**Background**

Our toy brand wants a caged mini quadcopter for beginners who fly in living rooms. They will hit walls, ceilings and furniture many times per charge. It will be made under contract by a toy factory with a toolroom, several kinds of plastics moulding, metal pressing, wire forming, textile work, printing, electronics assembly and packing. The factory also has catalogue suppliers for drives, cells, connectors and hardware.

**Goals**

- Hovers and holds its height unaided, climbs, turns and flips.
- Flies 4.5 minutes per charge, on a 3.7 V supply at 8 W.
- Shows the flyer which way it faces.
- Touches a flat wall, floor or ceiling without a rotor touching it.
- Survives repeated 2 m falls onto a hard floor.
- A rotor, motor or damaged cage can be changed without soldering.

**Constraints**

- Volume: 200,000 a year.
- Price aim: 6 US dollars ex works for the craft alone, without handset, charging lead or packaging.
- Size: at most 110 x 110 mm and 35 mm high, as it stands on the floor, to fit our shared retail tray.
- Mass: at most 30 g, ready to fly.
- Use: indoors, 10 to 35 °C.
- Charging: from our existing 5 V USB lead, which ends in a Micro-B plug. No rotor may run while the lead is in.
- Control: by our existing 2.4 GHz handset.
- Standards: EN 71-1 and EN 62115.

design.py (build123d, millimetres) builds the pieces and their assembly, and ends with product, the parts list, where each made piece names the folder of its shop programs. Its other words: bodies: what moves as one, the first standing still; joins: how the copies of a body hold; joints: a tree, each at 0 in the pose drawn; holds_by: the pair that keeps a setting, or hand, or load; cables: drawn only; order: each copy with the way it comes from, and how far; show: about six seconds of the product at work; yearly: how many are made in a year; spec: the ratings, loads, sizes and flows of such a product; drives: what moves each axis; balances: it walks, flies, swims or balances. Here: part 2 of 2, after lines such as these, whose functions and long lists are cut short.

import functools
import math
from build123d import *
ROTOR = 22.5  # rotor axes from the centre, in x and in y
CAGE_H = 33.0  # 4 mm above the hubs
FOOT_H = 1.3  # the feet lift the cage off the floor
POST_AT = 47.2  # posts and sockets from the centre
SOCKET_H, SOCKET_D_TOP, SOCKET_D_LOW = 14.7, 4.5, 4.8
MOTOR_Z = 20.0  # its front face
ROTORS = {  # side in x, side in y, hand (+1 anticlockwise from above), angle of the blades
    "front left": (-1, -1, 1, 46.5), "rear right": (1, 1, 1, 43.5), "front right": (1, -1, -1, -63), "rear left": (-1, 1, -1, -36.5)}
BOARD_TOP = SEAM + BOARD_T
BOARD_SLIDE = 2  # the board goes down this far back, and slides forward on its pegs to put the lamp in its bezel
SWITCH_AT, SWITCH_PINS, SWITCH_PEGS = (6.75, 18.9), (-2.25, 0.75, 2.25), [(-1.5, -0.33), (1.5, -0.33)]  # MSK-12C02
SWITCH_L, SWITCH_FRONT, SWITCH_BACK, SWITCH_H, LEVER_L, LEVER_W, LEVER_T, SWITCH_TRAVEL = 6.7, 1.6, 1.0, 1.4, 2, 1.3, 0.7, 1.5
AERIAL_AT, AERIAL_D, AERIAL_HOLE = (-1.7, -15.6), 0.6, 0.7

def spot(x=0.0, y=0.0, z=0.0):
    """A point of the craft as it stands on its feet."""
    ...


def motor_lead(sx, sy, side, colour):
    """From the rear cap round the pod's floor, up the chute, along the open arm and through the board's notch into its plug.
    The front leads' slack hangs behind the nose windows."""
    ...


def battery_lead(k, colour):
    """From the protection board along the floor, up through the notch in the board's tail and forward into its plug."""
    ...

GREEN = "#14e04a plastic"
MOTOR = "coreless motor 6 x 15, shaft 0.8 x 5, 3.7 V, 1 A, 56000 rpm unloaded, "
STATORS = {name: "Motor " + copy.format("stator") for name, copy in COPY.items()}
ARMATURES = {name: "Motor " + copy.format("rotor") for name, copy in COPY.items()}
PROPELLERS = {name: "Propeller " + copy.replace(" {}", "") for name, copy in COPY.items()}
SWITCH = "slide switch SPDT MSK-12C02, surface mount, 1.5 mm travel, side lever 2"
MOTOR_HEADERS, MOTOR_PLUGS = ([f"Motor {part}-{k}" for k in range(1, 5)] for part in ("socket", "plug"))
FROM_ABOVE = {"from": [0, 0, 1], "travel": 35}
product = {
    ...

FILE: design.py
    "pieces": {
        "Lower frame": {"folder": "lower_frame", "material": "PP", "finish": GREEN},
        "Canopy": {"folder": "canopy", "material": "PP", "finish": GREEN},
        "Upper cage": {"folder": "upper_cage", "material": "PP", "finish": GREEN},
        "Propeller CCW": {"folder": "propeller_ccw", "material": "PA6", "finish": "black plastic"},
        "Propeller CW": {"folder": "propeller_cw", "material": "PA6", "finish": "black plastic"},
        "Flight board": {"folder": "flight_board", "material": "FR4", "finish": "green plastic"},
        "Battery pad": {"folder": "battery_pad", "material": "foam", "finish": "black foam"},
        "Sensor collar": {"folder": "sensor_collar", "material": "foam", "finish": "white foam"},
        "Sensor foam": {"folder": "sensor_foam", "material": "foam", "finish": "black foam"},
        "Motor CCW stator": {"bought": MOTOR + "anticlockwise", "material": "steel, nickel plated", "finish": "nickel", "grams": 1.4},
        "Motor CCW rotor": {"bought": MOTOR + "anticlockwise", "material": "stainless steel and copper", "finish": "copper", "grams": 0.3},
        "Motor CW stator": {"bought": MOTOR + "clockwise", "material": "steel, nickel plated", "finish": "nickel", "grams": 1.4},
        "Motor CW rotor": {"bought": MOTOR + "clockwise", "material": "stainless steel and copper", "finish": "copper", "grams": 0.3},
        "Nose lamp": {"bought": "white LED, 3 mm, 3 V 20 mA, legs formed", "material": "epoxy", "finish": "clear", "grams": 0.1},
        "Board screw": {"bought": "TAPPING 1.4x5"},
        "Power switch body": {"bought": SWITCH, "material": "PA6", "finish": "white plastic", "grams": 0.06},
        "Power switch lever": {"bought": SWITCH, "material": "pom", "finish": "black plastic", "grams": 0.01},
        "Charge socket": {"bought": "USB Micro-B socket Amphenol 10118194, 5 V 1.8 A, 10000 cycles", "material": "stainless steel", "finish": "nickel", "grams": 0.2},
        "Motor socket": {"bought": "socket Molex Pico-EZmate 78171-0002, 2 poles, 1.2 mm, 2 A", "material": "PA6", "finish": "black plastic", "grams": 0.03},
        "Motor plug": {"bought": "plug Molex Pico-EZmate 78172-0002, 2 poles, 1.2 mm, 2 A, crimped on the leads", "material": "PA6", "finish": "white plastic", "grams": 0.02},
        "Battery socket": {"bought": "socket Molex Pico-EZmate 78171-0004, 4 poles, 1.2 mm, 2 A a pole", "material": "PA6", "finish": "black plastic", "grams": 0.05},
        "Battery plug": {"bought": "plug Molex Pico-EZmate 78172-0004, 4 poles, 1.2 mm, 2 A a pole, crimped on the leads", "material": "PA6", "finish": "white plastic", "grams": 0.04},
        # The thermistor works on the cell's own protection board; plus and minus have two leads each.
        "Battery": {"bought": "lithium polymer pouch battery 701725, 3.7 V, 0.2 Ah, 25 C, with protection board and thermistor", "material": "foil pouch, lithium polymer", "finish": "silver foil", "grams": 5.2},
    },
    "bodies": {"airframe": ["Lower frame-1"], **{f"{name} rotor": [ARMATURES[name], PROPELLERS[name]] for name in ROTORS}, "switch lever": ["Power switch lever-1"]},
    "joins": [
        ["Upper cage-1", "Lower frame-1", "press"],
        ["Canopy-1", "Lower frame-1", "snap"],
        *[[stator, "Lower frame-1", "press"] for stator in STATORS.values()],
        *[[PROPELLERS[name], ARMATURES[name], "press"] for name in ROTORS],
        *[[part, "Flight board-1", "solder"] for part in ("Nose lamp-1", "Power switch body-1", "Charge socket-1", "Battery socket-1", *MOTOR_HEADERS)],
        *[[one, other, "press"] for one, other in zip(MOTOR_PLUGS + ["Battery plug-1"], MOTOR_HEADERS + ["Battery socket-1"])],
        ["Battery pad-1", "Battery-1", "glue"],
        ["Sensor collar-1", "Flight board-1", "glue"],
        ["Sensor foam-1", "Sensor collar-1", "glue"],
    ],
    "joints": [
        *[{"name": f"{name} rotor", "type": "hinge", "on": "airframe", "moves": f"{name} rotor", "at": spot(sx * ROTOR, sy * ROTOR, MOTOR_Z), "axis": [0, 0, hand]} for name, (sx, sy, hand, _) in ROTORS.items()],
        {"name": "power switch", "type": "slide", "on": "airframe", "moves": "switch lever", "at": spot(*SWITCH_AT, BOARD_TOP + SWITCH_H / 2), "axis": [-1, 0, 0], "range": [0, SWITCH_TRAVEL],
         "holds_by": ["Power switch lever-1", "Power switch body-1"]},
    ],
    # Rated torque and speed are the motor's at 3.3 V. The cell sags to 3.2 V under all four, which then turn at 26000 rpm and lift 11.5 g each; at half charge 10 g.
    # The craft hovers at about 21500 rpm and 0.38 mN m.
    "drives": [{"joint": f"{name} rotor", "by": [STATORS[name], ARMATURES[name]], "rated": 0.0005, "peak": 0.0009, "speed": 31000 * 6, "brake": False} for name in ROTORS],
    "balances": True,
    # Rails: VBAT, 3.7 V from the 0.2 Ah cell on a keyed plug with two 2 A poles each way, 2.4 A in hover and 3.9 A at full throttle; it feeds only the master MOSFET;
    #   VSW, the same behind that MOSFET and a 10 milliohm shunt, for the motors, the nose lamp and the regulator;
    #   +2V8 from the regulator, 45 mA, for the chips and the two red status lamps. It holds down to 2.85 V on VSW, and the controller lands the craft at 3.0 V in hover.
    # Motors: each has a keyed plug, with VSW on its white or red 0.6 mm lead, and a 5 A low-side MOSFET with a flyback diode on the black or blue one (1 A, 2.4 A stalled); no brakes or encoders.
    #   The sockets of the two hands are wired the opposite way round, so that the socket sets the spin.
    # Sensors: gyro and pressure sensor on the board's I2C bus; the radio on its SPI bus, with a wire aerial; the cell's voltage and the shunt's amplifier on two analogue inputs.
    # Stop: the switch works the master MOSFET, which cuts motors and controller together. A jammed rotor draws 0.8 A more than its throttle asks, and the controller then stops all four;
    #   the cell's protection board opens on a short or when it is flat.
    # Charging: VBUS, 5 V from the USB lead through the charge socket, a suppressor diode and a damping resistor, feeds the board's 4.2 V, 0.2 A charger.
    #   While the lead is in, VBUS holds the master MOSFET off, so that no motor can run, and feeds the regulator in the cell's place;
    #   the controller reads the charger's status pin, and blinks the red lamps until the cell is full.
    "cables": [
        *[motor_lead(sx, sy, side, colour) for sx, sy, hand, _ in ROTORS.values() for side, colour in zip((-1, 1), ("white", "black") if hand > 0 else ("red", "blue"))],
        *[battery_lead(k, "red" if k > 0 else "black") for k in (-1.5, -0.5, 0.5, 1.5)],
        {"d": AERIAL_D, "finish": "white plastic", "through": [["airframe", spot(*AERIAL_AT, BOARD_TOP), [0, 0, 1]], ["airframe", spot(AERIAL_AT[0], AERIAL_AT[1] + 5, BOARD_TOP + 5), [0, 1, 0]],
                                                               ["airframe", spot(AERIAL_AT[0], AERIAL_AT[1] + 28, BOARD_TOP + 5), [0, 1, 0]]]},
    ],
    "order": [
        {"put": ["Lower frame-1"]},
        *[{"put": [STATORS[name], ARMATURES[name]], **FROM_ABOVE} for name in ROTORS],
        {"put": ["Battery-1"], **FROM_ABOVE},
        {"put": ["Battery pad-1"], **FROM_ABOVE},
        {"group": "board", "steps": [
            {"put": ["Flight board-1"]},
            {"put": ["Charge socket-1", "Battery socket-1", *MOTOR_HEADERS], **FROM_ABOVE},
            {"put": ["Power switch body-1", "Power switch lever-1"], **FROM_ABOVE},
            {"put": ["Nose lamp-1"], "from": [0, 0, -1], "travel": 10},
            {"put": ["Sensor collar-1"], **FROM_ABOVE},
            {"put": ["Sensor foam-1"], **FROM_ABOVE}]},
        # The board comes soldered and tested; the leads lie outward over the arms and the tail until it is screwed down. The cell is plugged in last.
        {"put": ["@board"], "path": [[0, BOARD_SLIDE, 0], [0, 0, 35]]},
        {"put": ["Board screw-1", "Board screw-2"], **FROM_ABOVE},
        {"put": MOTOR_PLUGS, **FROM_ABOVE},
        {"put": ["Battery plug-1"], **FROM_ABOVE},
        {"put": ["Canopy-1"], **FROM_ABOVE},
        {"put": list(PROPELLERS.values()), **FROM_ABOVE},
        {"put": ["Upper cage-1"], **FROM_ABOVE},
    ],
    "show": [
        {"move": {"power switch": SWITCH_TRAVEL}, "seconds": 0.5},
        {"light": True, "seconds": 0.5},
        {"move": {f"{name} rotor": 720 for name in ROTORS}, "seconds": 1.5},
        {"move": {f"{name} rotor": 5040 for name in ROTORS}, "seconds": 3.5, "steady": True},
    ],
    "spec": {"grams": 25, "size": [2 * POST_AT + SOCKET_D_LOW, 2 * POST_AT + SOCKET_D_LOW, CAGE_H + FOOT_H], "volts": 3.7, "watts": 8, "run_hours": 0.075, "use": "toy"},
}
